Hand-over after the visit to the regional hospital group's purchasing office, urology.

They need a kidney stone repositioning bed. After shock wave treatment, fragments stay in the lower kidney. The bed turns the patient so that they drain, while one vibrator under the loins and one in the nurse's hand shake them along. The tender would take about 120 beds a year, and hospital technicians will service them.

**Patient and movement**
- Patients up to 135 kg, lying face up.
- Tilt of 35° head down and head up, and 20° to either side. Level to full tilt within 20 s.
- Mattress face no higher than 800 mm at its lowest, with at least 220 mm of height travel.
- Loin vibrator: 5 mm stroke, 1,300 to 1,900 per minute, the same for light and heavy patients. Hand vibrator: 5 mm, 2,800 to 3,500 per minute.
- Foot support adjustable over at least 300 mm. It carries the patient at full tilt.

**Handling**
- Nurses wheel it between rooms: through doors 1,100 mm clear with everything fitted, into a lift car that takes 2,500 mm, and no more than 250 kg.
- It must not tip or give way when a patient sits on the head end or on the long edge. Side rails take a 500 N push at the top.

**Safety and surroundings**
- Movement stops when the key is released. After a power cut, staff must still be able to level the patient.
- Wiped with disinfectant daily. Spilt liquid must not reach mains parts.
- IEC 60601-1 applies; the tender wants test evidence.

**Must fit**
- 230 V through an IEC 60320 C14 inlet, at most 600 W, with a DIN 42801 equipotential stud.
- Existing accessories that clamp to 25 × 10 mm side bars.

**Design reasoning**

## What 135 kg does to a tilting top

The patient weighs about 1,350 N. These cases size the bed:

- **Pitch:** I allow the centre of mass 415 mm off the axis: 1,350 × 0.415 = 560 N·m.
- **Roll:** 170 mm off the axis: 230 N·m.
- **Sitting on the head end**, 900 mm from the middle: 1,215 N·m.
- **Sitting on the long edge**, 370 mm out: 500 N·m.
- **Standing on the footboard at 35°:** 135 × 9.81 × sin 35° = 760 N.

## Dipping 35° over its own base

| Choice | Option | Result |
|---|---|---|
| Lift | Two columns 1,000 mm apart, also used for pitch | 35° takes at least 574 mm of stroke; with 150 mm of overlap a single-stage column is at least 724 mm long when closed, too long under a face at 800 mm once mattress, deck and ground clearance are added |
| | **One central column** | Needs only the lift stroke; the ends swing free |
| Column guide | Sliding pads 85 mm apart | An end-seated patient loads each row with 14.3 kN; at 0.15 friction this adds 4.3 kN to a 2.7 kN lift, beyond the 6 kN drive |
| | **Preloaded ball blocks on rails** | Little friction |
| Tilts | Two stacked hinges | A second 50 mm boss raises the lowest face from 725 to 775 mm |
| | **Cardan cross, axes intersecting** | Lowest; pitching leaves the roll actuator undisturbed |
| Loin vibrator | Unbalanced motor on soft mounts | If 10 kg of patient moves with a 2.3 kg pad, 5 mm shrinks to 0.9 mm |
| | **Eccentric shaft** | The stroke is fixed by geometry |

The base is low at the foot end: two splayed legs carry fixed wheels and screw feet. Braked swivel castors stand at the head.

## The column

A 110 × 92 mm inner tube stands on the chassis. A 180 × 116 mm outer tube rides on it with four size 15 rails and eight blocks. The end-seated patient puts 1,215 / 0.085 / 4 = 3.6 kN on each block, against 16 kN static.

The drive gives 11 N·m on a Tr20x4 screw at 35 % efficiency: 2π × 11 × 0.35 / 0.004 = 6.0 kN. Patient and moving parts need about 2.7 kN. At 120 rpm it rises 8 mm/s. The thread locks itself, and the motor has a brake. Reed switches end the travel, with two buffers below and a collar above 2 mm past it.

## Two actuators on one cross

**Pitch.** The actuator stands beside the column, 108 mm off its axis. Its lever arm is 138 mm level and 109 mm at the worst end. With 10 kN it gives 1,090 N·m, against 560. With the top level, the end-seated patient puts 1,215 / 0.138 = 8.8 kN on it; at rest it holds 20 kN. The range uses 158 of 160 mm stroke. That leaves about 1.1 mm, or 0.6°, with the rod in and 0.6 mm, or 0.3°, with it out for the scatter of actuator and welded lugs; whether it is enough, or the stroke must grow, has to be worked out.

Because the force is offset, the nearer bush takes 8.8 × 151 / 86.5 = 15.4 kN. On 20 × 16.5 mm that is 47 MPa, before the weight of patient and top, against 140 allowed. The PTFE lining needs no grease.

**Roll.** The actuator lies across the bed in the under-tray. Its weaker direction, 6 kN pull, gives 456 N·m on the shortest arm of 76 mm, against 230. With the top level, a patient on the far long edge asks 500 / 0.084 = 5.9 kN, almost all of it. Rolled 20° toward that edge, it is 1,350 × (0.370 cos 20° + 0.160 sin 20°) / 0.076 = 7.1 kN, which is too much. It needs an actuator that holds 20 kN at rest both ways, like the pitch actuator; its fit in the under-tray has to be worked out.

Both actuators lock themselves.

## Shaking through an unbroken mattress

A shaft with 2.5 mm throw drives the pad on two arms, and two links, 105 mm above the shaft, keep it within 2.5 / 105, or 1.4°, of level. The motor's 0.75 N·m lifts 0.75 / 0.0025 = 300 N. The mattress runs over the pad in one skin, so liquid finds no joint. A counterweight balances about 60 % of the pad; at 1,900 per minute some 90 N still shakes the frame up and down, and about 140 N along the bed.

In the hand vibrator a small crank drives a plunger with a soft ball, also with 2.5 mm throw.

## Beams that carry everything else

The side beams hold deck, footboard and rails. The end-seated patient hangs 600 mm beyond the last cradle bolt: 405 N·m per beam. Flanges 89 mm apart carry 4.6 kN, or 12 MPa in the 65 × 6 mm floor.

The footboard slides in a T-slot. Two 8 mm index pins hold it in holes 30 mm apart. At 380 N each they press 9.5 MPa on the 5 mm wall.

## Pieces and how 120 a year makes them

| Pieces | Material | Process and what it asks |
|---|---|---|
| Chassis | S235, S355 legs | Laser-cut plate and sawn tube, welded |
| Cheeks, cross, cradle plates | S355, 15 mm; cross arm 25 mm | Laser, weld, then ream paired bores in line |
| Pivot pins | 42CrMo4 | Turned, ground, nickel plated |
| Column tubes | 6061-T6 | Own extrusions; rail seats milled |
| Side beams | 6063-T6 | Own extrusion, 486 m a year; slot and deck ledge come with the section |
| Corners | A356 | Sand-cast with draft, fits milled |
| Base covers | ABS V0, 3 mm | Vacuum formed; 3 to 4° draft, rounded rims |
| Under-tray | DC01, 1.2 mm | Laser, brake; corner reliefs |
| Deck | Phenolic laminate | Routed |
| Mattress, pillow, loin pad | Skinned foam | Poured into shut moulds |
| Side rails, footboard | ABS | Routed from sheet, edges rounded |
| Accessory bars | Duplex steel 1.4462 | Sawn from 25 × 10 mm flat bar, drilled and countersunk |
| Hand vibrator shells | PA12 | Sintered powder; no mould |

Bought: actuators, motors, guide rails, bearings, castors, bellows, supply, batteries, handset and sockets.

## Power, spills and moving cables

Mains stays in the base. The hood laps a 10 mm upstand, the panel has a gasket, and mains leads hang in drip loops. Lift and both vibrators together would draw 14 + 8 + 2.5 = 24.5 A, within the supply's 25 A but past 600 W at the inlet. The controller therefore pauses the loin vibrator while the lift runs.

Two 12 V batteries level the top after a power cut. Pitch at 10 A for 14 s and roll at 8 A for 7 s take about 0.05 Ah of 7. Each stop button breaks two separate circuits.

Nine cables climb the column inside the bellows from a hanging loop below; six of them go on to the top in a free arch beside the pitch axis.

## Building and servicing it

1. Weld the chassis; fit wheels.
2. Build column, cross and pitch actuator on the bench; bolt them on.
3. Fit the electrics, skirt, screw feet, column cover and hood.
4. Add bellows, tray and roll actuator, then pin on the cradle.
5. Fit the loin vibrator, beams, ends, deck and mattress.
6. Add footboard, rails, hand vibrator and handset.

For service the hood slides off toward the head, once its panel-side screws through the bellows frame are out. Slack in the panel leads lets its plugs be reached first.

## Check against the brief

- **Lying patient of 135 kg:** within the drives' ratings, at 2.7 of 6.0 kN in lift, 560 of 1,090 N·m in pitch and 230 of 456 N·m in roll; to be tested.
- **Tilt 35° and 20°:** met singly as drawn, before tolerances, with the column raised; 35° missed when lowered. At the bottom, 35° head down would put the tray's corner at 192 mm, inside the 298 mm high hood. The controller therefore limits pitch to an estimated 18° lowered, 10° with full roll; raised with full roll, 33° foot down. To be tested. Question to the buyer: is 35° only with the column raised enough?
- **Tilt time:** 14 s at 2.5°/s with the column raised, and 7 s to the side; to be timed, because the controller slows the top within 120 mm of the base. From the lowest position 20 s is missed: to pass 50 mm above the hood, the column must first rise 298 + 50 - 192 = 156 mm, which alone takes 20 s. That needs a faster lift, unless the buyer agrees to start raised.
- **Height:** met, 725 to 975 mm, and 745 mm at the lowest over the raised loin area.
- **Vibrators:** hand stroke met, 5 mm. Loin stroke met at 5 mm on the middle line of the pad's driven plate, under both kidneys; missed at its head and foot edges, where the rocking makes it about 7.6 mm. Question to the buyer: is 5 mm under the kidneys enough? An even stroke would take a second eccentric shaft. How much of it the 30 mm foam pad passes on to light and heavy patients isn't shown; the foam's stiffness has to be chosen by measurement. Speeds under load to be tested.
- **Footboard:** travel met, 360 mm; strength to be tested.
- **Head-down hold:** open. At 35° the same 760 N pulls the patient toward the head, and friction alone would need a coefficient of tan 35° = 0.70. The model has only the 80 mm belt; shoulder supports or ankle cuffs have to be designed before release.
- **Width:** met, 995 mm from parked hand vibrator to far rail knob.
- **Length:** met, 2,252 mm over the end fittings.
- **Mass:** estimated at 200 to 226 kg; to be weighed.
- **Head-end sitting:** tipping moment about the castors 550 N·m, against 970 from a 200 kg bed centred on the column; to be tested.
- **Long-edge sitting:** tipping moment about 230 N·m at mid-length and 320 near the head end, where the wheels stand closer together, against 390 from the bed. With the top level the roll actuator is at 5.9 of 6 kN; to be tested. Missed when rolled 20° toward a patient on the far edge, at 7.1 kN. Near the head end the tipping moment is then about 365 N·m, and the top's own shift lowers the 390; whether the castors must stand wider has to be worked out.
- **Rail push:** 500 N twists the short side bar to 112 MPa, near yield in shear for 304 steel. The bar is therefore of duplex steel 1.4462, which yields in shear at about 0.58 × 450 = 260 MPa; to be tested.
- **Key release, levelling, spills, disinfecting, IEC 60601-1:** provided for; to be tested.
- **600 W:** the lift at its peak with both vibrators running would miss it; 24.5 A at 24 V is 588 W, and the supply's losses take the mains draw past 600 W. With the loin vibrator paused, the lift leaves 14 + 2.5 = 16.5 A, or 396 W before losses. The vibrator shakes on while the top tilts: 10 + 8 + 2.5 = 20.5 A, or 492 W, which leaves 108 W for losses and battery charging; the mains draw is to be measured.
- **C14 inlet, DIN 42801 stud:** met.
- **Accessories on 25 × 10 mm bars:** section met. On the side rail's bar only 33 mm is free on each side of the rail clamp, with full-height spacers behind it and the rail close above, so accessories can't hook behind it. Each beam therefore carries a second bar near the head, with no rail above it and 124 - 25 = 99 mm clear between its spacers: room for one clamp up to that width on each side. There 14 kg held 1 m out twists the bar to 106 MPa, or up to twice that beside a spacer, against 260. To be tested with the hospitals' clamps and loads. Question to the buyer: is one accessory on each side enough?

## Before a patient gets on

The stronger roll actuator and the head-down hold aren't in the model that follows, and whether the castors must stand wider is open. All three hold up the bed's release, because a patient could fall.

design.py (build123d, millimetres) builds the pieces and their assembly, and ends with product, the parts list, where each made piece names the folder of its shop programs. Its other words: bodies: what moves as one, the first standing still; joins: how the copies of a body hold; joints: a tree, each at 0 in the pose drawn; stops: copies that meet at the end of a range; loops: pins that close a linkage; couples: gears, screws, belts and cables; rolls: how it runs on the floor; cables: drawn only; order: each copy with the way it comes from, and how far; show: about six seconds of the product at work; along: threaded on before the wire is fixed; slings: cloth or cord fast to two bodies; carries: the load of its use; yearly: how many are made in a year; spec: the ratings, loads, sizes and flows of such a product; drives: what moves each axis; tools: tool points with their payload; unit: two parts of one bought reducer or screw. Part 1 of 6:

FILE: design.py
"""Kidney stone repositioning bed: the top lifts, pitches and rolls on one column, and two vibrators shake the fragments along."""

from collections import namedtuple
from functools import cache
from math import atan2, cos, degrees, hypot, radians, sin, sqrt, tan

from build123d import *


# Axes
LIFT, PITCH, ROLL = 250, 35, 20
PIVOT_Z = 690  # pitch and roll axes cross here at mid lift
LIFT_STOP = LIFT / 2 + 2  # the hard stops lie just past the limit switches
PITCH_LEVER, PITCH_DROP, ACTUATOR_Y, ANCHOR_X, ANCHOR_Z = 128, 52, 108, 40, 238  # the pitch actuator stands close beside the column, clear of the bellows at full roll
ROLL_LEVER, ROLL_X, ROLL_PIN_RISE = 85, 42, 46  # the roll actuator lies between gimbal and cradle

# Chassis
SPLAY = 4
LEG_W, LEG_H, LEG_WALL, LEG_L, LEG_X, LEG_Z = 60, 40, 3, 1010, -610, 55
WHEEL_X, WHEEL_Y, WHEEL_D, WHEEL_W = -710, 252, 50, 26
TOE_T, TOE_L, TOE_W, TOE_LAP, TOE_Z = 20, 190, 68, 100, 65  # the toe plate lies in slots of both side walls and is welded along them
BED_PLATE_T, BED_PLATE_X = 15, 215
REAR_T, REAR_X0, REAR_X1, REAR_Y = 10, 215, 580, 215  # narrower than the hood, so that what runs down that falls past it
REAR_Z = LEG_Z + LEG_H
SHELF_Z = REAR_Z + REAR_T
CASTOR_X, CASTOR_Y, CASTOR_D, CASTOR_W, CASTOR_TRAIL = 515, 182, 75, 32, 22
CASTOR_STEM, CASTOR_STEM_L, AXLE_D, WHEEL_FORK_T = 16, 35, 12, 4
POST, POST_XY, COLLAR_T = 20, (140, 197), 4
STUD_D, SKIRT_STUDS = 16, [(x, s * y) for x, y in ((295, 200), (432, 165)) for s in (-1, 1)]
SKIRT_HOLE, SKIRT_WASHER_T = 10, 2  # the skirt floats on its sleeves
FOOT_X, FOOT_LIFT, FOOT_D, FOOT_CAP_H, HAND_WHEEL_D, HAND_WHEEL_Z = -770, 6, 26, 30, 105, 138

# Base covers
WALL, EDGE_R, BLEND_R = 3, 10, 8
SKIRT_X0, SKIRT_X1, SKIRT_Y, SKIRT_Z, SKIRT_DRAFT = -258, 605, 260, 48, 4
LEDGE_Z, SHOULDER_Z, SHOULDER_X, LEDGE_X = 198, 290, 151, 262
SKIRT_CORNER, SKIRT_CHAMFER = 60, 50
LEG_TIP_X, LEG_COVER_W, LEG_TOP, HUMP_X, HUMP_Z = -860, 90, 101, -650, 122
ARCH_X0, ARCH_X1, ARCH_Z, ARCH_R = 408, 448, 112, 30
NOSE_X, NOSE_Y, NOSE_R = -305, 140, 200  # a low, bowed step between the legs
GILL_DRAFT, GILL_LINE = 3, ((-165, SHOULDER_Z), (46, 125))
VENT_ZS, VENT_H, VENT_DEPTH, VENT_SAW, VENT_TURN = (112, 151, 190, 229, 268), 4, 6, 125, 60
HOOD_X0, HOOD_X1, HOOD_Y, HOOD_TOP, HOOD_R, HOOD_DRAFT = -230, 465, 226, 298, 70, 3
HOOD_RIM_Z = LEDGE_Z + 1.2
UPSTAND_Z, UPSTAND_GAP, UPSTAND_R = LEDGE_Z + 10, 2, 6  # the hood laps over an upstand round the hatch, so that spilt liquid runs off outside
HATCH_X, HATCH_Y, HATCH_BAY_X, HATCH_BAY_Y = 412, 182, 452, 145  # service opening under the hood
HOOD_SEAM_X, HOOD_SEAM = 141, 1  # the hood slides off toward the head; its seam with the column cover lies under the bellows frame
PANEL_Z, PANEL_W, PANEL_H, PANEL_T, WINDOW_L, WINDOW_H, WINDOW_SAW = 248, 264, 70, 2, 234, 52, 40
PANEL_STUD, PANEL_SWITCH, PANEL_INLET = (-96, 3), (-64, 3), (20, 2)
PANEL_FUSES, PANEL_SOCKETS = [(-22, 12), (-22, -12)], [(61, 3), (93, 3)]
PANEL_EARTH, GASKET_T, GASKET_GAP = (-120, -18), 3, 2  # the panel's own earth stud, and its foam gasket, free and fitted

# Bellows
BELLOWS_X, BELLOWS_Y, BELLOWS_CUT, PLEATS, PLEAT_OUT, PLEAT_DEPTH, BELLOWS_WALL = 200, 195, 40, 14, 3, 21, 1.5
FRAME_W, FRAME_H, FRAME_R, FRAME_BEVEL, STRIP_T, CUFF_T = 16, 20, 8, 2.5, 4, 2
FRAME_SCREWS = [(s * 70, BELLOWS_Y + 8.5) for s in (-1, 1)] + [(s * (BELLOWS_X + 8.5), 90) for s in (-1, 1)]

# Column
COLUMN_PLATE_T, COLUMN_PLATE_X, COLUMN_PLATE_Y = 10, 130, 78
COLUMN_Z = LEG_Z + COLUMN_PLATE_T
INNER_X, INNER_Y, INNER_L, HOLLOW_X, HOLLOW_Y, INNER_PORT = 55, 46, 400, 42, 39, (44, 37)
# Four profile rails of size 15 on the inner tube, with two blocks each in the foot of the outer tube; the rows keep their distance at every height
TRACK_X, TRACK_Y, TRACK_W, TRACK_H, TRACK_PITCH, TRACK_END, TRACK_SINK, TRACK_SEAT_W = 54, 19, 15, 12.5, 60, 20, 5.3, 18
RUNNER_H, RUNNER_W, RUNNER_L, RUNNER_LIFT, RUNNER_HOLES, RUNNER_ZS = 24, 34, 56.8, 4.5, 26, (29, 114)
SHIM_T = 1  # the shims are picked to suit the outer tube's bore
OUTER_X, OUTER_Y, OUTER_L, OUTER_PORT = 90, 58, 401, (77, 47)
BORE_X, BORE_Y = TRACK_X + RUNNER_H + SHIM_T, 48
BUFFER_T = 3
OUTER_Z = COLUMN_Z + BUFFER_T + LIFT_STOP
NOTCH_X, NOTCH_W, NOTCH_H, NOTCH_R = -19, 30, 58, 8
HOUSING_D, HOUSING_H, GEARBOX_H, GEARBOX_PCD, WORM_OFF, MOTOR_TURN = 76, 22, 40, 60, 26, 98
SCREW_D, SCREW_LEAD, NUT_Z, NUT_L, NUT_FLANGE, NUT_PCD = 20, 4, 268, 50, 12, 52
STOP_COLLAR_D, STOP_COLLAR_T = 28, 6
THRUST_D, THRUST_WALL, THRUST_FLANGE_T, THRUST_CAP_T = 38, 3.5, 8, 12
HEAD_T, HEAD_X, HEAD_Y, THRUST_SCREW_X = 12, 91, 62, 11
HEAD_Z = OUTER_Z + OUTER_L
SWITCH_POST_X, SWITCH_POST_H, SWITCH_POST_T, TRIP_Z = 102, 312, 3, OUTER_Z + 30
TRIP_REACH, SWITCH_SET = 7, 4  # the magnet opens a reed switch this far ahead; each switch can be set this far up or down
TRIP_Y = 8  # the reeds lie across the travel, and the magnet passes over one blade, this far from their middle
COLUMN_BOLTS = [(sx * 102, sy * 55) for sx in (-1, 1) for sy in (-1, 1)]

# Cardan and actuators
PLATE_T, BOSS_R, CHEEK_Y, CHEEK_BASE = 15, 25, 50, 35
CABLE_SLOT_Z, CABLE_SLOT_L, CABLE_SLOT_W = 626, 28, 16
PIN_D, PIN_FLANGE_D, PIN_FLANGE_T, PIN_SCREW_R = 20, 44, 4, 16
BUSH_D, BUSH_L, BUSH_FLANGE_D, BUSH_FLANGE_T, END_PLAY = 23, 16.5, 30, 1.5, 0.5  # flanged bush ISO 3547, lined with PTFE
GIMBAL_X, GIMBAL_ARM_T, GIMBAL_ARM_TOP, GIMBAL_Y = 70, 25, 35, CHEEK_Y + BUSH_FLANGE_T + END_PLAY
GIMBAL_ARM_X = -GIMBAL_X - PLATE_T
CRADLE_X = GIMBAL_X + PLATE_T + BUSH_FLANGE_T + END_PLAY
EYE_D, EYE_GAP, LUG_T, LUG_R, ROLL_LEVER_R, KEEPER_R = 12, 32, 10, 19, 16, 12
SENSOR_SCREW_R, MAGNET_HOLDER_D, MAGNET_HOLDER_L = 19, 14, 6
ANCHOR_W, ANCHOR_FLANGE_T, ANCHOR_BOLT_X, ANCHOR_SCREW_ZS, ANCHOR_BOLT_Z = 76, 10, 20, (36, 76), -30  # four screws above the eye, and two bolts under it against the pull
PITCH_CLOSED, PITCH_STROKE, ROLL_CLOSED, ROLL_STROKE = 354, 160, 241, 60
BAR_W, BAR_T, BAR_X0, BAR_X1, BAR_Y, TIE_H = 30, 12, -190, 400, 269, 20
CRADLE_BOLT_XS, HANGER_XS = (-150, -45, 45, 130, 300), (-175, 380)

# Top
TOP_X, BEAM_L, BEAM_Y, BEAM_Z, BEAM_W, BEAM_H, CORNER_SEAL_T = -55, 2024, 285, 760, 85, 95, 3
BEAM_LOW_W, BEAM_WALL, BEAM_FLOOR, BEAM_ROOF, LEDGE_W, LEDGE_T = 65, 3.5, 6, 6, 30, 7
SLOT_Z, SLOT_MOUTH, SLOT_H, SLOT_LIP, SLOT_DEPTH, SLOT_WALL = 830, 24, 36, 4, 15, 5
SIDE_Y = BEAM_Y + BEAM_W
DECK_Z, DECK_T, DECK_L, DECK_Y = 798, 8, 2076, 278
BAR_Z = DECK_Z - LEDGE_T - BAR_T
DECK_SCREW_XS = (-1000, -700, -400, -95, 215, 560, 890)
CORNER_L, CORNER_Y, CORNER_DRAFT, SPIGOT_L, SPIGOT_LEAD = 65, 279, 1.5, 36, 1.5
HANDLE_X, HANDLE_Z, HANDLE_D, HANDLE_WALL, HANDLE_L, HORN_Y = 95, 855, 25, 1.5, 610, 266
END_RAIL_W, END_RAIL_H, END_RAIL_WALL, END_RAIL_R, END_RAIL_L, END_RAIL_X, END_RAIL_Z = 40, 20, 2, 4, 590, 36, 765
MATTRESS_TOP, MATTRESS_L, MATTRESS_Y = 850, 2134, 278
TAPE_L, TAPE_W, TAPE_T, TAPE_XS = 400, 50, 3, (-950, -450, 20, 850)  # hook-and-loop tape
PILLOW_X, PILLOW_L, PILLOW_W = 625, 360, 540
TRAY_X0, TRAY_X1, TRAY_Y, TRAY_Z, TRAY_RUN, TRAY_KNEE, TRAY_T, TRAY_R = -368, 568, 338, 633, 82, 87, 1.2, 2
TRAY_H = BEAM_Z - 1 - TRAY_Z
STOP_X, HANDSET_X, HANDSET_L, LEAD_X, LEAD_D, CONTROLS_Z = 470, 310, 200, -330, 6, 700  # on the far side
GUARD_X, GUARD_Y, GUARD_DROP, GUARD_L, GUARD_W, GUARD_T = 935, 312, 39, 696, 30, 6
BELT_X, BELT_W, BELT_T = -10, 80, 2
BELT_LAP, BELT_TAIL = 480, 370  # on the empty bed the halves lap and the long one is folded back; they close over 1200 mm of patient

# Side rails
RAIL_X, RAIL_Z, RAIL_Y, RAIL_L, RAIL_H, RAIL_T, RAIL_EDGE = 173, 812, 379, 520, 275, 25, 8
RAIL_TOP_R, RAIL_LOW_R, GRIP_RIM, GRIP_W, GRIP_POST = 115, 55, 25, 48, 18
RAIL_SEAT, RAIL_KNOB_Z, RAIL_SCREW_Z = 12, 833, 897
RAIL_NUT_W, RAIL_NUT_H, RAIL_NUT_T = 110, 100, 8  # a plate behind the rail
CLAMP_W, CLAMP_Z0, CLAMP_Z1, CLAMP_T = 84, 768, 858, 28
ACC_L, ACC_H, ACC_T, ACC_Z, ACC_PITCH = 150, 25, 10, 786, 124  # 25 x 10 operating table side bar
FREE_BAR_X = 800  # a second bar on each side, clear of the side rail, for accessories that hook behind it
ACC_Y = RAIL_Y + RAIL_T - RAIL_SEAT

# Footboard
BOARD_X, BOARD_Z0, BOARD_Z1, BOARD_T, BOARD_R, BOARD_EDGE = -935, 862, 1190, 12, 42, 3
BRACKET_X0, BRACKET_X1, BRACKET_Z0, BRACKET_Z1, BRACKET_TOP, BRACKET_T = -958, -533, 800, 862, 1122, 8
BRACKET_Y, RUNG, RUNG_ZS = SIDE_Y + 1.5, 20, (875, 950, 1104)
INDEX_X, SLIDER_X, SLIDER_L, SLIDER_PITCH, BOARD_TRAVEL = -660, -745, 400, 116, (-60, 300)
INDEX_D, INDEX_PITCH, INDEX_PIN_D, INDEX_LIFT = 8.5, 30, 8, 10  # the knobs are sprung index plungers, whose pins drop into a row of holes in the beams

# Lumbar vibrator
# An eccentric shaft carries the pad on two arms, and two links keep it level: it moves 5 mm at 1300 to 1900/min, the same under both kidneys and under any patient
LUMBAR_X, LUMBAR_Z, LUMBAR_PAD, LUMBAR_RISE, LUMBAR_GAP, LUMBAR_THROW = 250, 826, 240, 20, 12, 2.5
LUMBAR_PLATE_T, MATTRESS_SKIN = 8, 6  # the mattress runs unbroken over the pad
MOUNT_X, MOUNT_YS, MOUNT_L, LUMBAR_BASE_YS = 100, (-115, 70), 2 * BAR_Y + 20, (-135, 85)
SHAFT_Z, BLOCK_T, BLOCK_R, ARM_R, WEIGHT_R, WEIGHT_T = 700, 15, 27, 31, 42, 20
MOTOR_PLATE_Y, COUPLING_Y, COUPLING_L, BLOCK_Y, ARM_Y = -131, -113, 35, 60, 42
LINK_L, LINK_R, LINK_Z, LINK_BUSH_D, LINK_SLEEVE_D, LINK_SLEEVE_L = 70, 14, 805, 20, 12, 17
COWL_W, COWL_H, COWL_L, COWL_FLANGE = 130, 126, 56, 16

# Hand vibrator; its origin lies where the plunger's axis crosses the motor's
HAND_AT, HAND_X0, HAND_X1, HAND_Y, HAND_TOP, HAND_NOSE, HAND_TAIL = (528, -505, 835), -38, 118, 42, 27, -80, -70
THROW, CONROD_L, CONROD_T, PLUNGER_D, BALL_D, BALL_Z = 2.5, 24, 4, 10, 45, -74
WRIST_Z = -sqrt(CONROD_L**2 - THROW**2)
HAND_MOTOR_X, HAND_SCREWS = 17, [(-26, -40), (45, -45), (100, -45), (95, 85)]
DOCK_Y, DOCK_X, DOCK_T, HOLDER_T, HOLDER_PLATE_T = -446, 511, 12, 15, 8
DOCK_SLOT, DOCK_PIN_D, DOCK_PIN_DROP = 8.5, 8, 16  # the knob's stud and a pin under it drop into the holder's slot
PEG_KNOB_D, PEG_KNOB_H, PEG_KNOB_OFF = 16, 26, 42  # the coiled cord is hung over it
HAND_FIELD, HAND_FIELD_DEPTH = (40, -18, 120, 56, 12), 1  # x, z, length, height and corner radius of the sunk field in the outer shell

# Electrics
SUPPLY_X, BATTERY_X, BATTERY, NEST_T, BATTERY_PAD_T = 522, 256, (65, 151, 94), 6, 6  # 12 V 7 Ah case
BATTERY_TAB_H, BATTERY_SQUEEZE = 6, 2
PCB_X, PCB_L, PCB_W, PCB_T, PCB_Z = 370, 240, 130, 1.6, SHELF_Z + 12
PCB_HOLES = [(x, s * (PCB_W / 2 - 5)) for x in (5 - PCB_L / 2, 0, PCB_L / 2 - 5) for s in (-1, 1)]
PLUGS = {"supply": (-96, -50), "battery": (-72, -50), "pitch": (-90, 50), "roll": (-54, 50), "lift": (-18, 50), "lumbar": (18, 50), "hand": (44, 50), "limits": (66, 52),
         "pitch angle": (83, 52), "roll angle": (99, 52), "handset": (26, -55), "stop": (-14, -55), "foot switch": (62, -53), "service": (90, -53)}  # on the board
PCB_PEGS = [(-106.87, -53.18, 3), (-85.13, -53.18, 3), (-78.17, -53.18, 3), (-65.83, -53.18, 3), (-104, -24, 2.4)]  # of the Mega-Fit headers and the fuse holder
CLIP_BORE, CLIP_REACH, CLIP_RISE, LOOM_X, LOOM_CLIP_ZS, TRAY_CLIP = 23, 21, 13, -10, (215, 310), (40, -261)
LOOM_STUD_AT, LOOM_STUD_L = (202, -126), 14
CABLE_D, CABLE_CLIP_REACH, CABLE_CLIP_RISE, CABLE_CLIP_Z = 7, 12, 5, 440
CORD_D, CORD_SOCKET, CORD_PLATE_Y, CORD_PLATE_T, SOCKET_HOLE = 4, (885, -242), -296, 3, 16.2
CHASSIS_EARTHS, CRADLE_EARTH_Y, TRAY_EARTH = [(315 + 24 * k, -134) for k in range(5)], -170, (340, -120)  # one screw or stud for each earth wire
TERMINAL_T, TERMINAL_L, TERMINAL_D, EARTH_WASHER_T = 1, 16, 4.6, 0.6

# Holes and standard parts
THREAD_PITCH = {3: 0.5, 4: 0.7, 5: 0.8, 6: 1, 8: 1.25, 10: 1.5, 16: 2}
CLEARANCE = {3: 3.4, 4: 4.5, 5: 5.5, 6: 6.6, 8: 9, 10: 11, 16: 17.5}
CAP_HEAD = {3: 5.5, 4: 7, 5: 8.5, 6: 10, 8: 13, 10: 16}
BUTTON_HEAD = {4: 7.6, 5: 9.5, 6: 10.5}
KEY = {3: 2.5, 4: 3, 5: 4, 6: 5, 8: 6, 10: 8}
SINK = 2.24
X, Y, Z = Vector(1, 0, 0), Vector(0, 1, 0), Vector(0, 0, 1)
SIDES = (-1, 1)
LOW, HIGH = (Align.CENTER, Align.CENTER, Align.MIN), (Align.CENTER, Align.CENTER, Align.MAX)
Bore = namedtuple("Bore", "kind at way d depth blind sink", defaults=(False, 0))


def clear(m, start, way, depth, sunk=False):
    """A clearance hole for an M m screw, countersunk for ISO 10642 if sunk."""
    return Bore("clear", Vector(start), way, CLEARANCE[m], depth, False, SINK * m * sunk)


def tapped(m, start, way, depth, blind=False):
    return Bore("tap", Vector(start), way, m, depth, blind)


def reamed(d, start, way, depth):
    return Bore("ream", Vector(start), way, d, depth)


def drilled(d, start, way, depth, blind=False):
    return Bore("drill", Vector(start), way, d, depth, blind)


def core_of(bore):
    """The drill under a hole, and how deep its full diameter goes."""
    if bore.kind != "tap":
        return bore.d, bore.depth
    pitch = THREAD_PITCH[bore.d]
    return round(bore.d - pitch + 0.01, 1), bore.depth + 3 * pitch * bore.blind


def drill(bores):
    """Cuts a piece's holes, with their countersinks and drill points, from the part being built."""
    for bore in bores:
        core, depth = core_of(bore)
        with Locations(Plane(bore.at, z_dir=-bore.way)):
            Cylinder(bore.d / 2, bore.depth, align=HIGH, mode=Mode.SUBTRACT)
            if bore.sink:
                Cone(bore.d / 2, bore.sink / 2, (bore.sink - bore.d) / 2, align=HIGH, mode=Mode.SUBTRACT)
            if bore.blind:
                Cylinder(core / 2, depth, align=HIGH, mode=Mode.SUBTRACT)
                with Locations((0, 0, -depth)):
                    Cone(0, core / 2, 0.3 * core, align=HIGH, mode=Mode.SUBTRACT)


def at(x, y, z, up=Z, along=None):
    """A place: the piece's origin at x, y, z, its z along up and its x along along."""
    return Location(Plane((x, y, z), x_dir=along if along is not None else (Y if abs(up.X) > 0.9 else X), z_dir=up))


def slope(angle):
    return tan(radians(angle))


def four(x, y):
    return [(sx * x, sy * y) for sx in SIDES for sy in SIDES]


def circle_of(diameter, count, first=45):
    return [(diameter / 2 * cos(radians(first + k * 360 / count)), diameter / 2 * sin(radians(first + k * 360 / count))) for k in range(count)]


def outline(points):
    """A sketch through corner points (x, y) or (x, y, radius)."""
    with BuildSketch() as sketch:
        with BuildLine():
            Polyline([p[:2] for p in points], close=True)
        make_face()
        for x, y, radius in (p for p in points if len(p) == 3):
            fillet(sketch.vertices().sort_by_distance((x, y, 0))[0], radius)
    face = sketch.face()
    return Sketch([face if face.normal_at().Z > 0 else -face])


def both_ways(half):
    """The corner points of an outline that is symmetric about its x axis."""
    return [*half, *((p[0], -p[1], *p[2:]) for p in reversed(half))]


def rounded(x, y, width, height, radius):
    return outline([(x + s * width / 2, y + t * height / 2, radius) for s, t in ((-1, -1), (1, -1), (1, 1), (-1, 1))])


def octagon(x, y, cut, radius=0):
    corners = both_ways([(x, y - cut), (x - cut, y), (cut - x, y), (-x, y - cut)])
    return [(*p, radius) for p in corners] if radius else corners


def lug(radius, left, right):
    """A sketch: a boss round the origin, with flanks that run off tangent to two points; more corners may follow each."""
    def touch(point, other):
        middle, swing = atan2(point[1], point[0]), atan2(sqrt(point[0] ** 2 + point[1] ** 2 - radius**2), radius)
        both = [(radius * cos(middle + s * swing), radius * sin(middle + s * swing)) for s in SIDES]
        return min(both, key=lambda p: p[0] * other[0] + p[1] * other[1])

    with BuildSketch() as sketch:
        add(outline([touch(left[0], right[-1]), *left, *right, touch(right[-1], left[0])]))
        Circle(radius)
    return sketch.sketch


def folded(points, thickness, radius):
    """The section of bent sheet whose outer face runs through the points; the metal lies to their left."""
    runs = [(Vector(b) - Vector(a)).normalized() for a, b in zip(points, points[1:])]
    outer, inner = [], []
    for k, point in enumerate(points):
        before, after = runs[max(k - 1, 0)], runs[min(k, len(runs) - 1)]
        back = Vector(point) + Z.cross(before + after) * (thickness / (1 + before.dot(after)))
        turn = before.cross(after).Z
        radii = ((radius + thickness,), (radius,))[:: 1 if turn > 0 else -1] if abs(turn) > 1e-6 else ((), ())
        outer.append((*point, *radii[0]))
        inner.append((back.X, back.Y, *radii[1]))
    return outline(outer + inner[::-1])


def turned(profile):
    """A half section (r, z) in the XZ plane, to be revolved about Z."""
    return Plane.XZ * outline(profile)


def slab(x0, x1, y0, y1, z0, z1, mode=Mode.ADD):
    with Locations(((x0 + x1) / 2, (y0 + y1) / 2, (z0 + z1) / 2)):
        Box(abs(x1 - x0), abs(y1 - y0), abs(z1 - z0), mode=mode)


def rod(d, start, way, length, mode=Mode.ADD):
    with Locations(Plane(start, z_dir=way)):
        Cylinder(d / 2, length, align=LOW, mode=mode)


def hex_socket(across, top, depth):
    with BuildSketch() as sketch:
        RegularPolygon(across / 2, 6, major_radius=False)
    extrude(Plane.XY.offset(top) * sketch.sketch, -depth, mode=Mode.SUBTRACT)


def shank(m, length):
    tip = min(0.12 * m, 0.6)
    return [(0, -length), (m / 2 - tip, -length), (m / 2, tip - length)]


@cache
def make_cap_screw(m, length):  # ISO 4762
    head = CAP_HEAD[m] / 2
    with BuildPart() as screw:
        revolve(turned([*shank(m, length), (m / 2, 0), (head, 0), (head, 0.9 * m), (head - 0.08 * m, m), (0, m)]))
        hex_socket(KEY[m], m, 0.55 * m)
    return screw.part


@cache
def make_sunk_screw(m, length):  # ISO 10642
    with BuildPart() as screw:
        revolve(turned([*shank(m, length), (m / 2, (1 - SINK) * m / 2), (SINK * m / 2, 0), (0, 0)]))
        hex_socket(KEY[m] * 0.8, 0, 0.44 * m)
    return screw.part


@cache
def make_button_screw(m, length):  # ISO 7380
    head = BUTTON_HEAD[m] / 2
    with BuildPart() as screw:
        revolve(turned([*shank(m, length), (m / 2, 0), (head, 0), (head, 0.08 * m), (0.9 * head, 0.22 * m), (0.4 * head, 0.55 * m), (0, 0.55 * m)]))
        hex_socket(KEY[m] * 0.8, 0.55 * m, 0.33 * m)
    return screw.part


@cache
def make_set_screw(m, length):  # ISO 4026
    with BuildPart() as screw:
        revolve(turned([*shank(m, length), (m / 2, 0), (0, 0)]))
        hex_socket(m / 2, 0, 0.4 * length)
    return screw.part


@cache
def make_tapping_screw(length):  # pan head, 2.9 mm
    with BuildPart() as screw:
        revolve(turned([(0, -length), (0.3, -length), (1.45, 2.3 - length), (1.45, 0), (2.75, 0), (2.75, 1.4), (1.8, 2.4), (0, 2.4)]))
    return screw.part


@cache
def make_nut(m, across, height):
    with BuildPart() as nut:
        with BuildSketch():
            RegularPolygon(across / 2, 6, major_radius=False)
            Circle(m / 2, mode=Mode.SUBTRACT)
        extrude(amount=height)
    return nut.part


@cache
def make_ring(bore, outside, width):
    """A ring of a bearing, a magnet or a dowel."""
    with BuildPart() as ring:
        revolve(turned([(bore / 2, 0), (outside / 2, 0), (outside / 2, width), (bore / 2, width)]))
    return ring.part


@cache
def make_clinch_stud(m, length):  # its head lies flush in the sheet, at z = 0
    with BuildPart() as stud:
        revolve(turned([(0, 0), (m / 2, 0), (m / 2, length - 0.6), (m / 2 - 0.6, length), (0, length)]))
    return stud.part


def make_o_ring(bore, cord):
    with BuildPart() as ring:
        Torus((bore + cord) / 2, cord / 2)
    return ring.part


@cache
def make_star_knob(d, m, length):  # DIN 6336 with a stud; the hub bears on z = 0
    hub, height = 0.4 * d, 0.45 * d
    with BuildPart() as knob:
        with BuildSketch(Plane.XY.offset(height / 2)):
            Circle(d / 2)
            with PolarLocations(0.6 * d, 7):
                Circle(0.17 * d, mode=Mode.SUBTRACT)
        extrude(amount=height / 2)
        chamfer(knob.edges().group_by(Axis.Z)[-1], 1.5)
        revolve(turned([*shank(m, length), (m / 2, 0), (hub / 2, 0), (hub / 2, height), (hub / 2 - 2, height + 1.5), (0, height + 1.5)]))
    return knob.part


# ---------------------------------------------------------------- Chassis
def leg_y(x):
    """The middle line of the fork leg on the +y side."""
    return WHEEL_Y - (x - WHEEL_X) * slope(SPLAY)


def on_leg(side, x, z):
    return Location((x, side * leg_y(x), z), (0, 0, -side * SPLAY))


def toe_slot():
    """The slot for the toe plate in a leg's side walls, seen from the side."""
    with BuildSketch() as sketch:
        with Locations(((TOE_LAP - TOE_T) / 2, TOE_Z + TOE_T / 2 - LEG_Z - LEG_H / 2)):
            SlotCenterToCenter(TOE_LAP + TOE_T, TOE_T + 0.2)
    return Plane.XZ * sketch.sketch


def make_leg_tube():
    with BuildPart() as tube:
        with BuildSketch(Plane.YZ):
            RectangleRounded(LEG_W, LEG_H, 2 * LEG_WALL)
            RectangleRounded(LEG_W - 2 * LEG_WALL, LEG_H - 2 * LEG_WALL, LEG_WALL, mode=Mode.SUBTRACT)
        extrude(amount=LEG_L)
        extrude(toe_slot(), LEG_W, both=True, mode=Mode.SUBTRACT)
    return tube.part


WHEEL_SCREWS = four(24, 20)
TOE_PLATE = [*(tapped(6, (WHEEL_X - LEG_X + x, WHEEL_Y - leg_y(LEG_X) + y, TOE_T), -Z, TOE_T) for x, y in WHEEL_SCREWS),
             tapped(16, (FOOT_X - LEG_X, leg_y(FOOT_X) - leg_y(LEG_X), TOE_T), -Z, TOE_T)]


def make_toe_plate():
    with BuildPart() as plate:
        extrude(Rot(0, 0, -SPLAY) * outline(both_ways([(TOE_LAP, TOE_W / 2), (-TOE_L, TOE_W / 2, 24)])), TOE_T)
        drill(TOE_PLATE)
    return plate.part


BED_PLATE = [tapped(10, (x, y, BED_PLATE_T), -Z, BED_PLATE_T) for x, y in COLUMN_BOLTS]


def make_bed_plate():
    with BuildPart() as plate:
        extrude(outline(both_ways([(x, leg_y(x) + 10, 10) for x in (BED_PLATE_X, -BED_PLATE_X)])), BED_PLATE_T)
        drill(BED_PLATE)
    return plate.part


SUPPLY_FEET = [(SUPPLY_X + x, y) for x, y in four(35, 90)]
STRAP_FEET = [(BATTERY_X, s * (BATTERY[1] + 18)) for s in SIDES]
PCB_FEET = [(PCB_X - v, u) for u, v in PCB_HOLES]
REAR_PLATE = [*(clear(CASTOR_STEM, (CASTOR_X, s * CASTOR_Y, REAR_T), -Z, REAR_T) for s in SIDES), *(clear(4, (x, y, 0), Z, REAR_T) for x, y in SUPPLY_FEET),
              *(tapped(m, (x, y, REAR_T), -Z, REAR_T) for m, feet in ((5, [*STRAP_FEET, *CHASSIS_EARTHS]), (3, PCB_FEET)) for x, y in feet)]


def make_rear_plate():
    with BuildPart() as plate:
        extrude(outline(both_ways([(REAR_X1, REAR_Y - 25, 10), (REAR_X1 - 25, REAR_Y, 10), (REAR_X0, REAR_Y, 10)])), REAR_T)
        drill(REAR_PLATE)
    return plate.part


POST_L = HOOD_TOP - WALL - COLLAR_T - REAR_Z


def make_post():
    with BuildPart() as post:
        with BuildSketch():
            Rectangle(POST, POST)
        extrude(amount=POST_L)
    return post.part


RING_SCREWS = [(s * x, s * y) for s in (1, -1) for x, y in FRAME_SCREWS]
COLLAR = [tapped(4, (x, y, COLLAR_T), -Z, COLLAR_T) for x, y in RING_SCREWS]


def round_bellows(out, radius=0):
    """The bellows' plan, grown by out."""
    return octagon(BELLOWS_X + out, BELLOWS_Y + out, BELLOWS_CUT + out * (2 - sqrt(2)), radius)


def make_collar():
    with BuildPart() as collar:
        with BuildSketch():
            add(outline(round_bellows(FRAME_W, 15)))
            add(outline(round_bellows(-12, 10)), mode=Mode.SUBTRACT)
        extrude(amount=COLLAR_T)
        drill(COLLAR)
    return collar.part


LOOM_STUD = [tapped(5, (0, 0, 0), Z, LOOM_STUD_L)]


def make_loom_stud():
    with BuildPart() as stud:
        Cylinder(STUD_D / 2, LOOM_STUD_L, align=LOW)
        drill(LOOM_STUD)
    return stud.part


SKIRT_STUD_L = UPSTAND_Z - WALL - SHELF_Z
SKIRT_STUD = [tapped(5, (0, 0, SKIRT_STUD_L), -Z, 12, True)]


def make_skirt_stud():
    with BuildPart() as stud:
        Cylinder(STUD_D / 2, SKIRT_STUD_L, align=LOW)
        drill(SKIRT_STUD)
    return stud.part


def make_leg_cushion():
    with BuildPart() as cushion:
        with BuildSketch():
            RectangleRounded(120, 40, 5)
        extrude(amount=LEG_TOP - WALL - REAR_Z)
    return cushion.part


# ---------------------------------------------------------------- Castors and screw feet
def make_castor_stem():
    pin = CASTOR_STEM / 2
    with BuildPart() as stem:
        revolve(turned([(0, -17), (12, -17), (12, -15.1), (pin, -15.1), (pin, -10.9), (24, -10.9), (24, -3), (20, 0), (pin, 0), (pin, CASTOR_STEM_L - 1), (pin - 1, CASTOR_STEM_L), (0, CASTOR_STEM_L)]))
    return stem.part


AXLE_Z = CASTOR_D / 2 - REAR_Z


@cache
def make_castor_fork():
    half = CASTOR_W / 2 + 1
    with BuildPart() as fork:
        cheek = Pos(CASTOR_TRAIL, AXLE_Z) * lug(20, [(22, 32), (10, -AXLE_Z - 11)], [(-48, -AXLE_Z - 11), (-50, 32)])
        extrude(Plane.XZ * cheek, half + 12, both=True)
        chamfer(fork.faces().filter_by(Axis.Y).edges(), 3)
        slab(-40, 70, -half, half, -15, -REAR_Z, Mode.SUBTRACT)
        rod(CASTOR_STEM + 0.1, (0, 0, -16), Z, 6, Mode.SUBTRACT)
        rod(AXLE_D, (CASTOR_TRAIL, -half - 14, AXLE_Z), Y, 2 * half + 28)
    return fork.part


def make_castor_pedal():  # its tread lies low and reaches out from under the skirt
    with BuildPart() as pedal:
        extrude(Plane.XZ * outline([(32, -11), (52, -13, 12), (69, -44, 8), (90, -47), (90, -52), (65, -49, 10), (48, -18, 8), (32, -15)]), CASTOR_W / 2 + 1, both=True)
        add(make_castor_fork(), mode=Mode.SUBTRACT)
    return pedal.part


@cache
def make_wheel(d, width):
    with BuildPart() as wheel:
        revolve(turned(both_ways([(d / 2, width / 2, 6), (0.36 * d, width / 2), (0.33 * d, width / 2 - 3), (11, width / 2 - 3), (10, width / 2 + 0.8), (AXLE_D / 2 + 0.03, width / 2 + 0.8)])))
    return wheel.part


def make_wheel_fork():
    half, drop = WHEEL_W / 2 + 1, TOE_Z - WHEEL_D / 2
    with BuildPart() as fork:
        extrude(Plane.XZ * Pos(0, -drop) * lug(12, [(16, drop)], [(-16, drop)]), half + WHEEL_FORK_T, both=True)
        slab(-20, 20, -half, half, 0, -TOE_Z, Mode.SUBTRACT)
        with BuildSketch():
            RectangleRounded(62, 54, 6)
        extrude(amount=-WHEEL_FORK_T)
        rod(AXLE_D, (0, -half - 6, -drop), Y, 2 * half + 12)
        drill([clear(6, (x, y, 0), -Z, WHEEL_FORK_T) for x, y in WHEEL_SCREWS])
    return fork.part


STEM_L, STEM_TIP, STEM_NECK, STEM_THREAD = 136, 12, 12, (26, 100)
STEM_Z = FOOT_LIFT + 8
STEM_PROFILE = [(STEM_TIP / 2 - 0.5, 0), (STEM_TIP / 2, 0.5), (STEM_TIP / 2, STEM_THREAD[0] - 2), (8, STEM_THREAD[0]), (8, HAND_WHEEL_Z - STEM_Z), (STEM_NECK / 2 + 0.02, HAND_WHEEL_Z - STEM_Z),
                (STEM_NECK / 2 + 0.02, STEM_L - 0.5), (STEM_NECK / 2 - 0.5, STEM_L)]


def make_foot_stem():  # M16; its knurled neck is pressed into the hand wheel
    with BuildPart() as stem:
        revolve(turned([(0, 0), *STEM_PROFILE, (0, STEM_L)]))
    return stem.part


HAND_WHEEL_H = 14
HAND_WHEEL_PROFILE = [(HAND_WHEEL_D / 2, 0, 4), (HAND_WHEEL_D / 2, HAND_WHEEL_H, 8)]


def make_hand_wheel():
    with BuildPart() as wheel:
        revolve(turned([(STEM_NECK / 2, 0), *HAND_WHEEL_PROFILE, (STEM_NECK / 2, HAND_WHEEL_H)]))
    return wheel.part


def make_foot_cap():  # rubber ferrule
    with BuildPart() as cap:
        revolve(turned([(0, 0), (FOOT_D / 2, 0, 3), (FOOT_D / 2 - 2, FOOT_CAP_H), (STEM_TIP / 2 - 0.2, FOOT_CAP_H), (STEM_TIP / 2 - 0.2, STEM_Z - FOOT_LIFT), (0, STEM_Z - FOOT_LIFT)]))
    return cap.part


NECK_HOLE, NECK_BORE, NECK_H = 27, 22, 7  # the stem has 3 mm all round, for the scatter of skirt and chassis
NECK_PROFILE = [(NECK_HOLE / 2 - 0.5, -6), (NECK_HOLE / 2 - 0.05, -5.5), (NECK_HOLE / 2 - 0.05, 0), (17, 0), (17, 2), (13.5, NECK_H)]


def make_foot_neck():
    with BuildPart() as neck:
        revolve(turned([(NECK_BORE / 2, -6), *NECK_PROFILE, (NECK_BORE / 2, NECK_H)]))
    return neck.part


# ---------------------------------------------------------------- Base covers
FORM_Z = SKIRT_Z - 12  # the formed sheet runs on below its trim line


def crowned(plan, draft, profile, inset):
    """A drafted body on a plan, topped by a side profile, with a rounded rim."""
    with BuildPart() as body:
        extrude(Plane.XY.offset(FORM_Z) * plan, 300, taper=draft)
        extrude(Plane.XZ * outline(profile), 400, both=True, mode=Mode.INTERSECT)
        lying = [face for face in body.faces() if face.normal_at().Z > 0.3]
        fillet([edge for face in lying for edge in face.edges() if sum(edge in other.edges() for other in lying) == 1], EDGE_R - inset)
    return body.part


def sunk(points, inset):
    """A side profile from left to right, moved into the metal by inset and closed below; radii are negative in hollows."""
    runs = [(Vector(b[:2]) - Vector(a[:2])).normalized() for a, b in zip(points, points[1:])]
    out = []
    for k, point in enumerate(points):
        before, after = runs[max(k - 1, 0)], runs[min(k, len(runs) - 1)]
        moved = Vector(point[:2]) - Z.cross(before + after) * (inset / (1 + before.dot(after)))
        out.append((moved.X, moved.Y, *(abs(radius - inset) for radius in point[2:])))
    return [*out, (out[-1][0], -100), (out[0][0], -100)]


def skirt_side(z, draft):
    return SKIRT_Y - (z - FORM_Z) * slope(draft) + 1


def hood_plan(z, grow):
    return Plane.XY.offset(z) * rounded((HOOD_X0 + HOOD_X1) / 2, 0, HOOD_X1 - HOOD_X0 + 2 * grow, 2 * (HOOD_Y + grow), HOOD_R + grow)


def upstand(inset):
    """The raised field under the hood, with the ledge round its foot."""
    with BuildPart() as body:
        extrude(hood_plan(LEDGE_Z - inset, WALL), -WALL)
        extrude(hood_plan(LEDGE_Z - inset, -WALL - UPSTAND_GAP - inset), UPSTAND_Z - LEDGE_Z, taper=SKIRT_DRAFT)
        ledge = body.faces().filter_by(Plane.XY).sort_by(Axis.Z)[1]
        fillet(ledge.inner_wires()[0].edges(), UPSTAND_R - WALL + inset)
        fillet(body.edges().group_by(Axis.Z)[-1], UPSTAND_R - inset)
    return body.part


@cache
def skirt_body(inset):
    """The skirt as a solid: its outside, or with the wall as inset the forming tool."""
    y, corner, foot = skirt_side(FORM_Z, 0) - inset, SKIRT_CORNER - inset, SKIRT_X0 + inset
    head, cut = SKIRT_X1 - inset, SKIRT_CHAMFER - inset * (2 - sqrt(2))
    (gill_x0, gill_z0), (gill_x1, gill_z1) = GILL_LINE
    reach = LEG_TIP_X - HUMP_X
    cheeks = crowned(outline(both_ways([(head, y - cut, 40 - inset), (head - cut, y, 40 - inset), (foot + 4, y, corner + 4)])), SKIRT_DRAFT,
                     sunk([(-300, SHOULDER_Z), (SHOULDER_X, SHOULDER_Z, 20), (LEDGE_X, LEDGE_Z, -8), (650, LEDGE_Z)], inset), inset)
    gills = crowned(outline(both_ways([(120, y - 1.5, 30 - inset), (foot, y - 1.5, corner)])), GILL_DRAFT,
                    sunk([(-300, gill_z0), (gill_x0, gill_z0, 14), (gill_x1 + (gill_x1 - gill_x0) / 2, gill_z1 + (gill_z1 - gill_z0) / 2)], inset), inset)
    leg = crowned(outline(both_ways([(520, LEG_COVER_W / 2 - inset, 20 - inset), (reach + inset, LEG_COVER_W / 2 - inset, 28 - inset)])), SKIRT_DRAFT,
                  sunk([(reach - 14, 62), (reach + 66, HUMP_Z, 20), (8, HUMP_Z, 20), (36, LEG_TOP, -12), (540, LEG_TOP)], inset), inset)
    legs = [on_leg(side, HUMP_X, 0) * leg for side in SIDES]
    bow = outline([*both_ways([(SKIRT_X0 + 20, -NOSE_Y, 30), (0, -NOSE_Y, 30)]), (NOSE_X, 0, NOSE_R)])
    nose = crowned(offset(bow, -inset) if inset else bow, SKIRT_DRAFT, sunk([(NOSE_X, LEG_TOP), (20, LEG_TOP)], inset), inset)
    with BuildPart() as body:
        add([gills, nose, *legs])
        fillet([edge for edge in new_edges(gills, nose, *legs, combined=body.part) if edge.bounding_box().max.Z > FORM_Z + 1], BLEND_R + inset)
        add([cheeks, upstand(inset)])
    return body.part


def vent_path(z):
    """The middle of the saw for the vent at this height on the +y side: its start on the flank, and the corner it goes round."""
    (x0, z0), (x1, z1) = GILL_LINE
    shrink = (z - FORM_Z) * slope(GILL_DRAFT)
    centre = (SKIRT_X0 + SKIRT_CORNER, skirt_side(FORM_Z, 0) - 1.5 - SKIRT_CORNER)
    return max(x0 + (x1 - x0) * (z - z0) / (z1 - z0) - 42, centre[0] + 5), centre, SKIRT_CORNER - shrink - VENT_DEPTH + VENT_SAW / 2


def vent(z):
    start, (x, y), radius = vent_path(z)
    with BuildSketch() as sketch:
        with BuildLine() as path:
            Line((start, y + radius), (x, y + radius))
            CenterArc((x, y), radius, 90, VENT_TURN)
        make_face(path.wire().offset_2d(VENT_SAW / 2).edges())
    return sketch.sketch


HATCH = both_ways([(HATCH_BAY_X, HATCH_BAY_Y, 12), (HATCH_X, HATCH_BAY_Y, 10), (HATCH_X, HATCH_Y, 20), (LEDGE_X + 8, HATCH_Y, 10), (LEDGE_X + 8, HOOD_Y + 1, 10), (HOOD_X0 - 1, HOOD_Y + 1, HOOD_R + 1)])
SKIRT = [*(drilled(NECK_HOLE, (FOOT_X, s * leg_y(FOOT_X), HUMP_Z), -Z, WALL + 1) for s in SIDES), *(drilled(SKIRT_HOLE, (x, y, UPSTAND_Z), -Z, WALL + 1) for x, y in SKIRT_STUDS)]


def make_skirt():
    with BuildPart() as skirt:
        add(skirt_body(0))
        add(skirt_body(WALL), mode=Mode.SUBTRACT)
        extrude(Plane.XZ * outline([(-900, 0), (650, 0), (650, ARCH_Z), (ARCH_X1, ARCH_Z, ARCH_R), (ARCH_X0, SKIRT_Z), (-900, SKIRT_Z)]), 400, both=True, mode=Mode.SUBTRACT)
        extrude(Plane.XY.offset(LEDGE_Z - 10) * outline(HATCH), 120, mode=Mode.SUBTRACT)
        for z in VENT_ZS:
            slot = Plane.XY.offset(z) * vent(z)
            extrude([*slot.faces(), *slot.mirror(Plane.XZ).faces()], VENT_H, dir=Z, mode=Mode.SUBTRACT)
        drill(SKIRT)
    return skirt.part


@cache
def hood_body(inset):
    below = 12
    grow = below * slope(HOOD_DRAFT) - inset
    with BuildPart() as body:
        extrude(hood_plan(LEDGE_Z - below, grow), HOOD_TOP - inset - LEDGE_Z + below, taper=HOOD_DRAFT)
        fillet(body.edges().group_by(Axis.Z)[-1], EDGE_R - inset)
    return body.part


PANEL_WAY = Vector(cos(radians(HOOD_DRAFT)), 0, sin(radians(HOOD_DRAFT)))
HOOD_FACE = Plane((HOOD_X1 - (PANEL_Z - LEDGE_Z) * slope(HOOD_DRAFT), 0, PANEL_Z), x_dir=Y, z_dir=PANEL_WAY)
PANEL_SCREWS = [(s * (PANEL_W / 2 - 8), 0) for s in SIDES]
HOOD = [*(drilled(6, (x, y, HOOD_TOP), -Z, WALL + 1) for x, y in RING_SCREWS if x > HOOD_SEAM_X), *(drilled(6, HOOD_FACE.from_local_coords(p), -PANEL_WAY, WALL + 1) for p in PANEL_SCREWS)]
COLUMN_COVER = [drilled(6, (x, y, HOOD_TOP), -Z, WALL + 1) for x, y in RING_SCREWS if x < HOOD_SEAM_X]
HOOD_OPENING = round_bellows(-8, 10)
WINDOW_X = HOOD_FACE.origin.X + WINDOW_SAW / 2 - 10


def hood_shell():
    with BuildPart() as shell:
        add(hood_body(0))
        add(hood_body(WALL), mode=Mode.SUBTRACT)
        split(bisect_by=Plane.XY.offset(HOOD_RIM_Z))
        extrude(Plane.XY.offset(HOOD_TOP) * outline(HOOD_OPENING), -2 * WALL, mode=Mode.SUBTRACT)
    return shell.part


def make_column_cover():
    with BuildPart() as cover:
        add(hood_shell())
        split(bisect_by=Plane.YZ.offset(HOOD_SEAM_X - HOOD_SEAM / 2), keep=Keep.BOTTOM)
        drill(COLUMN_COVER)
    return cover.part


def make_hood():
    with BuildPart() as hood:
        add(hood_shell())
        split(bisect_by=Plane.YZ.offset(HOOD_SEAM_X + HOOD_SEAM / 2))
        with BuildSketch(Plane.XY.offset(PANEL_Z)):
            with Locations((WINDOW_X, 0)):
                SlotOverall(WINDOW_L, WINDOW_SAW, rotation=90)
        extrude(amount=WINDOW_H / 2, both=True, mode=Mode.SUBTRACT)
        drill(HOOD)
    return hood.part


SWITCH_CUT, INLET_CUT = (22.2, 30.2), (27.4, 19.8)  # double-pole rocker; IEC 60320 C14
PANEL = [*(clear(4, (x, y, PANEL_T), -Z, PANEL_T) for x, y in PANEL_SCREWS), drilled(5, (*PANEL_EARTH, PANEL_T), -Z, PANEL_T)]


def make_panel():
    with BuildPart() as panel:
        with BuildSketch():
            RectangleRounded(PANEL_W, PANEL_H, 4)
            for place, size in ((PANEL_SWITCH, SWITCH_CUT), (PANEL_INLET, INLET_CUT)):
                with Locations(place):
                    Rectangle(*size, mode=Mode.SUBTRACT)
            with Locations(PANEL_FUSES + PANEL_SOCKETS):
                Circle(12.3 / 2, mode=Mode.SUBTRACT)
            with Locations(PANEL_STUD):
                Circle(CLEARANCE[6] / 2, mode=Mode.SUBTRACT)
        extrude(amount=PANEL_T)
        drill(PANEL)
    return panel.part


def make_panel_gasket():
    with BuildPart() as gasket:
        with BuildSketch():
            RectangleRounded(PANEL_W, PANEL_H, 4)
            RectangleRounded(WINDOW_L - 6, WINDOW_H + 2, 2, mode=Mode.SUBTRACT)
            with Locations(PANEL_SCREWS):
                Circle(3, mode=Mode.SUBTRACT)
        extrude(amount=GASKET_T)
    return gasket.part


def snap_in(cut, depth):
    """Flange, body and catches of a snap-in panel part; the panel's face is z = 0."""
    width, height = cut
    slab(-width / 2 - 2, width / 2 + 2, -height / 2 - 2, height / 2 + 2, 0, 2.5)
    slab(0.1 - width / 2, width / 2 - 0.1, 0.1 - height / 2, height / 2 - 0.1, 0, -depth)
    extrude(Plane.XZ * outline([(-width / 2 - 0.5, -PANEL_T - 0.1), (width / 2 + 0.5, -PANEL_T - 0.1), (width / 2 - 0.2, -8), (0.2 - width / 2, -8)]), 4, both=True)


def make_mains_switch():
    with BuildPart() as switch:
        snap_in(SWITCH_CUT, 24)
        extrude(Plane.YZ * outline([(-12, 2), (12, 2), (12, 8), (0, 4.5), (-12, 4)]), 9, both=True)
    return switch.part


def make_mains_inlet():  # IEC 60320 C14
    with BuildPart() as inlet:
        snap_in(INLET_CUT, 30)
        extrude(Plane.XY.offset(2.5) * outline([(-12.2, -8.2), (12.2, -8.2), (12.2, 3.5), (7.5, 8.2), (-7.5, 8.2), (-12.2, 3.5)]), -17, mode=Mode.SUBTRACT)
        for x, y in ((-7, -2), (7, -2), (0, 2)):
            slab(x - 1, x + 1, y - 2, y + 2, -15, -1)
    return inlet.part


def make_fuse_holder():
    with BuildPart() as holder:
        revolve(turned([(0, -32), (5, -32), (5, -12), (6, -12), (6, 0), (8, 0), (8, 3), (6.5, 3), (6.5, 12, 1), (0, 12)]))
        slab(-4, 4, -0.6, 0.6, 10.5, 12, Mode.SUBTRACT)
    return holder.part


def make_socket():
    with BuildPart() as socket:
        revolve(turned([(0, -16), (4.5, -16), (4.5, -9), (6, -9), (6, 0), (8, 0), (8, 2), (6, 2), (6, 8), (4.6, 8), (4.6, -2), (0, -2)]))
    return socket.part


def make_earth_stud():  # DIN 42801, 6 mm
    with BuildPart() as stud:
        revolve(turned([(0, -14), (3, -14), (3, 0), (7, 0), (7, 3), (3, 3), (3, 20, 2), (0, 20)]))
    return stud.part


@cache
def make_terminal(m):  # ring terminal DIN 46234; its barrel points along x
    with BuildPart() as terminal:
        with BuildSketch():
            add(lug(m + 0.5, [(TERMINAL_L - 6, -2)], [(TERMINAL_L - 6, 2)]))
            Circle(m / 2 + 0.15, mode=Mode.SUBTRACT)
        extrude(amount=TERMINAL_T)
        rod(TERMINAL_D, (TERMINAL_L, 0, TERMINAL_D / 2 + 0.2), -X, 8)
    return terminal.part


# ---------------------------------------------------------------- Bellows
BELLOWS_H = TRAY_Z - HOOD_TOP

def bellows_rows(inside):
    """Height and outward offset of each crease."""
    first, last = CUFF_T + FRAME_H, BELLOWS_H - CUFF_T - STRIP_T - 2
    step = (last - first) / (2 * PLEATS)
    wall = BELLOWS_WALL * hypot(step, PLEAT_DEPTH) / step * inside
    pleats = [(first + k * step, PLEAT_OUT - PLEAT_DEPTH * (k % 2) - wall) for k in range(1, 2 * PLEATS)]
    return [(CUFF_T, -wall), (first, -wall), *pleats, (last, -wall), (BELLOWS_H - CUFF_T, -wall)]


def bellows_body(inside):
    return Solid.make_loft([Wire.make_polygon([(x, y, z) for x, y in round_bellows(out)]) for z, out in bellows_rows(inside)], ruled=True)


def make_bellows():  # its pleats unfold to 690 mm; full lift, pitch and roll together take 630
    with BuildPart() as bellows:
        add(bellows_body(False))
        add(bellows_body(True), mode=Mode.SUBTRACT)
    return bellows.part


def make_bellows_flange():  # the bellows' maker bonds one into each end
    with BuildPart() as flange:
        with BuildSketch():
            add(outline(round_bellows(FRAME_W - 1)))
            add(outline(round_bellows(-BELLOWS_WALL)), mode=Mode.SUBTRACT)
        extrude(amount=CUFF_T)
        drill([clear(4, (x, y, CUFF_T), -Z, CUFF_T) for x, y in RING_SCREWS])
    return flange.part


def half_ring():
    with BuildSketch() as sketch:
        add(outline(round_bellows(FRAME_W, FRAME_R)))
        add(outline(round_bellows(0.5)), mode=Mode.SUBTRACT)
        split(bisect_by=Plane.XZ.offset(-0.2), keep=Keep.BOTTOM)
    return sketch.sketch


BELLOWS_FRAME = [clear(4, (x, y, FRAME_H), -Z, FRAME_H, True) for x, y in FRAME_SCREWS]
BELLOWS_STRIP = [tapped(4, (x, y, STRIP_T), -Z, STRIP_T) for x, y in FRAME_SCREWS]


def make_bellows_frame():
    with BuildPart() as frame:
        extrude(outline(round_bellows(FRAME_W, FRAME_R)), FRAME_H)
        chamfer(frame.edges().group_by(Axis.Z)[-1], FRAME_BEVEL)
        extrude(half_ring(), FRAME_H, dir=Z, mode=Mode.INTERSECT)
        drill(BELLOWS_FRAME)
    return frame.part


def make_bellows_strip():
    with BuildPart() as strip:
        extrude(half_ring(), STRIP_T, dir=Z)
        drill(BELLOWS_STRIP)
    return strip.part


# ---------------------------------------------------------------- Electrics in the base
POWER_SUPPLY = [tapped(4, (x - SUPPLY_X, y, 0), Z, 8) for x, y in SUPPLY_FEET]


def make_power_supply():  # screwed from below, so that it comes out through the hatch
    with BuildPart() as supply:
        slab(-52, 52, -109, 109, 0, 63)
        slab(-52, -36, -70, 70, 35, 63, Mode.SUBTRACT)  # terminal ledge
        rod(50, (10, 109, 32), -Y, 2, Mode.SUBTRACT)  # fan guard
        drill(POWER_SUPPLY)
    return supply.part


def make_battery():
    with BuildPart() as battery:
        Box(*BATTERY, align=LOW)
        fillet(battery.edges().filter_by(Axis.Z), 3)
        for x in (-22, 22):
            slab(x - 3, x + 3, 58, 66, BATTERY[2], BATTERY[2] + BATTERY_TAB_H)
    return battery.part


def make_battery_fuse():  # it sticks to the strap, so that the batteries come out freely
    with BuildPart() as holder:
        Box(24, 36, 14, align=LOW)
        fillet(holder.edges().filter_by(Axis.Z), 3)
    return holder.part


STRAP_T, STRAP_W, STRAP_R = 1.5, 25, 2
STRAP_HALF, STRAP_H = BATTERY[1] + 4.5, BATTERY[2] + BATTERY_PAD_T - BATTERY_SQUEEZE - NEST_T
STRAP_FOLDS = [(-STRAP_HALF - 25, 0), (-STRAP_HALF + STRAP_T, 0), (-STRAP_HALF + STRAP_T, STRAP_H), (STRAP_HALF - STRAP_T, STRAP_H), (STRAP_HALF - STRAP_T, 0), (STRAP_HALF + 25, 0)]
BATTERY_STRAP = [clear(5, (y, 0, STRAP_T), -Z, STRAP_T) for _, y in STRAP_FEET]


def make_battery_strap():
    with BuildPart() as strap:
        extrude(Plane.XZ * folded(STRAP_FOLDS, STRAP_T, STRAP_R), STRAP_W / 2, both=True)
        drill(BATTERY_STRAP)
    return strap.part


def make_battery_pad():
    with BuildPart() as pad:
        Box(STRAP_W, 2 * BATTERY[1] - 10, BATTERY_PAD_T, align=LOW)
    return pad.part


BATTERY_NEST = [clear(5, (0, y, NEST_T), -Z, NEST_T) for _, y in STRAP_FEET]
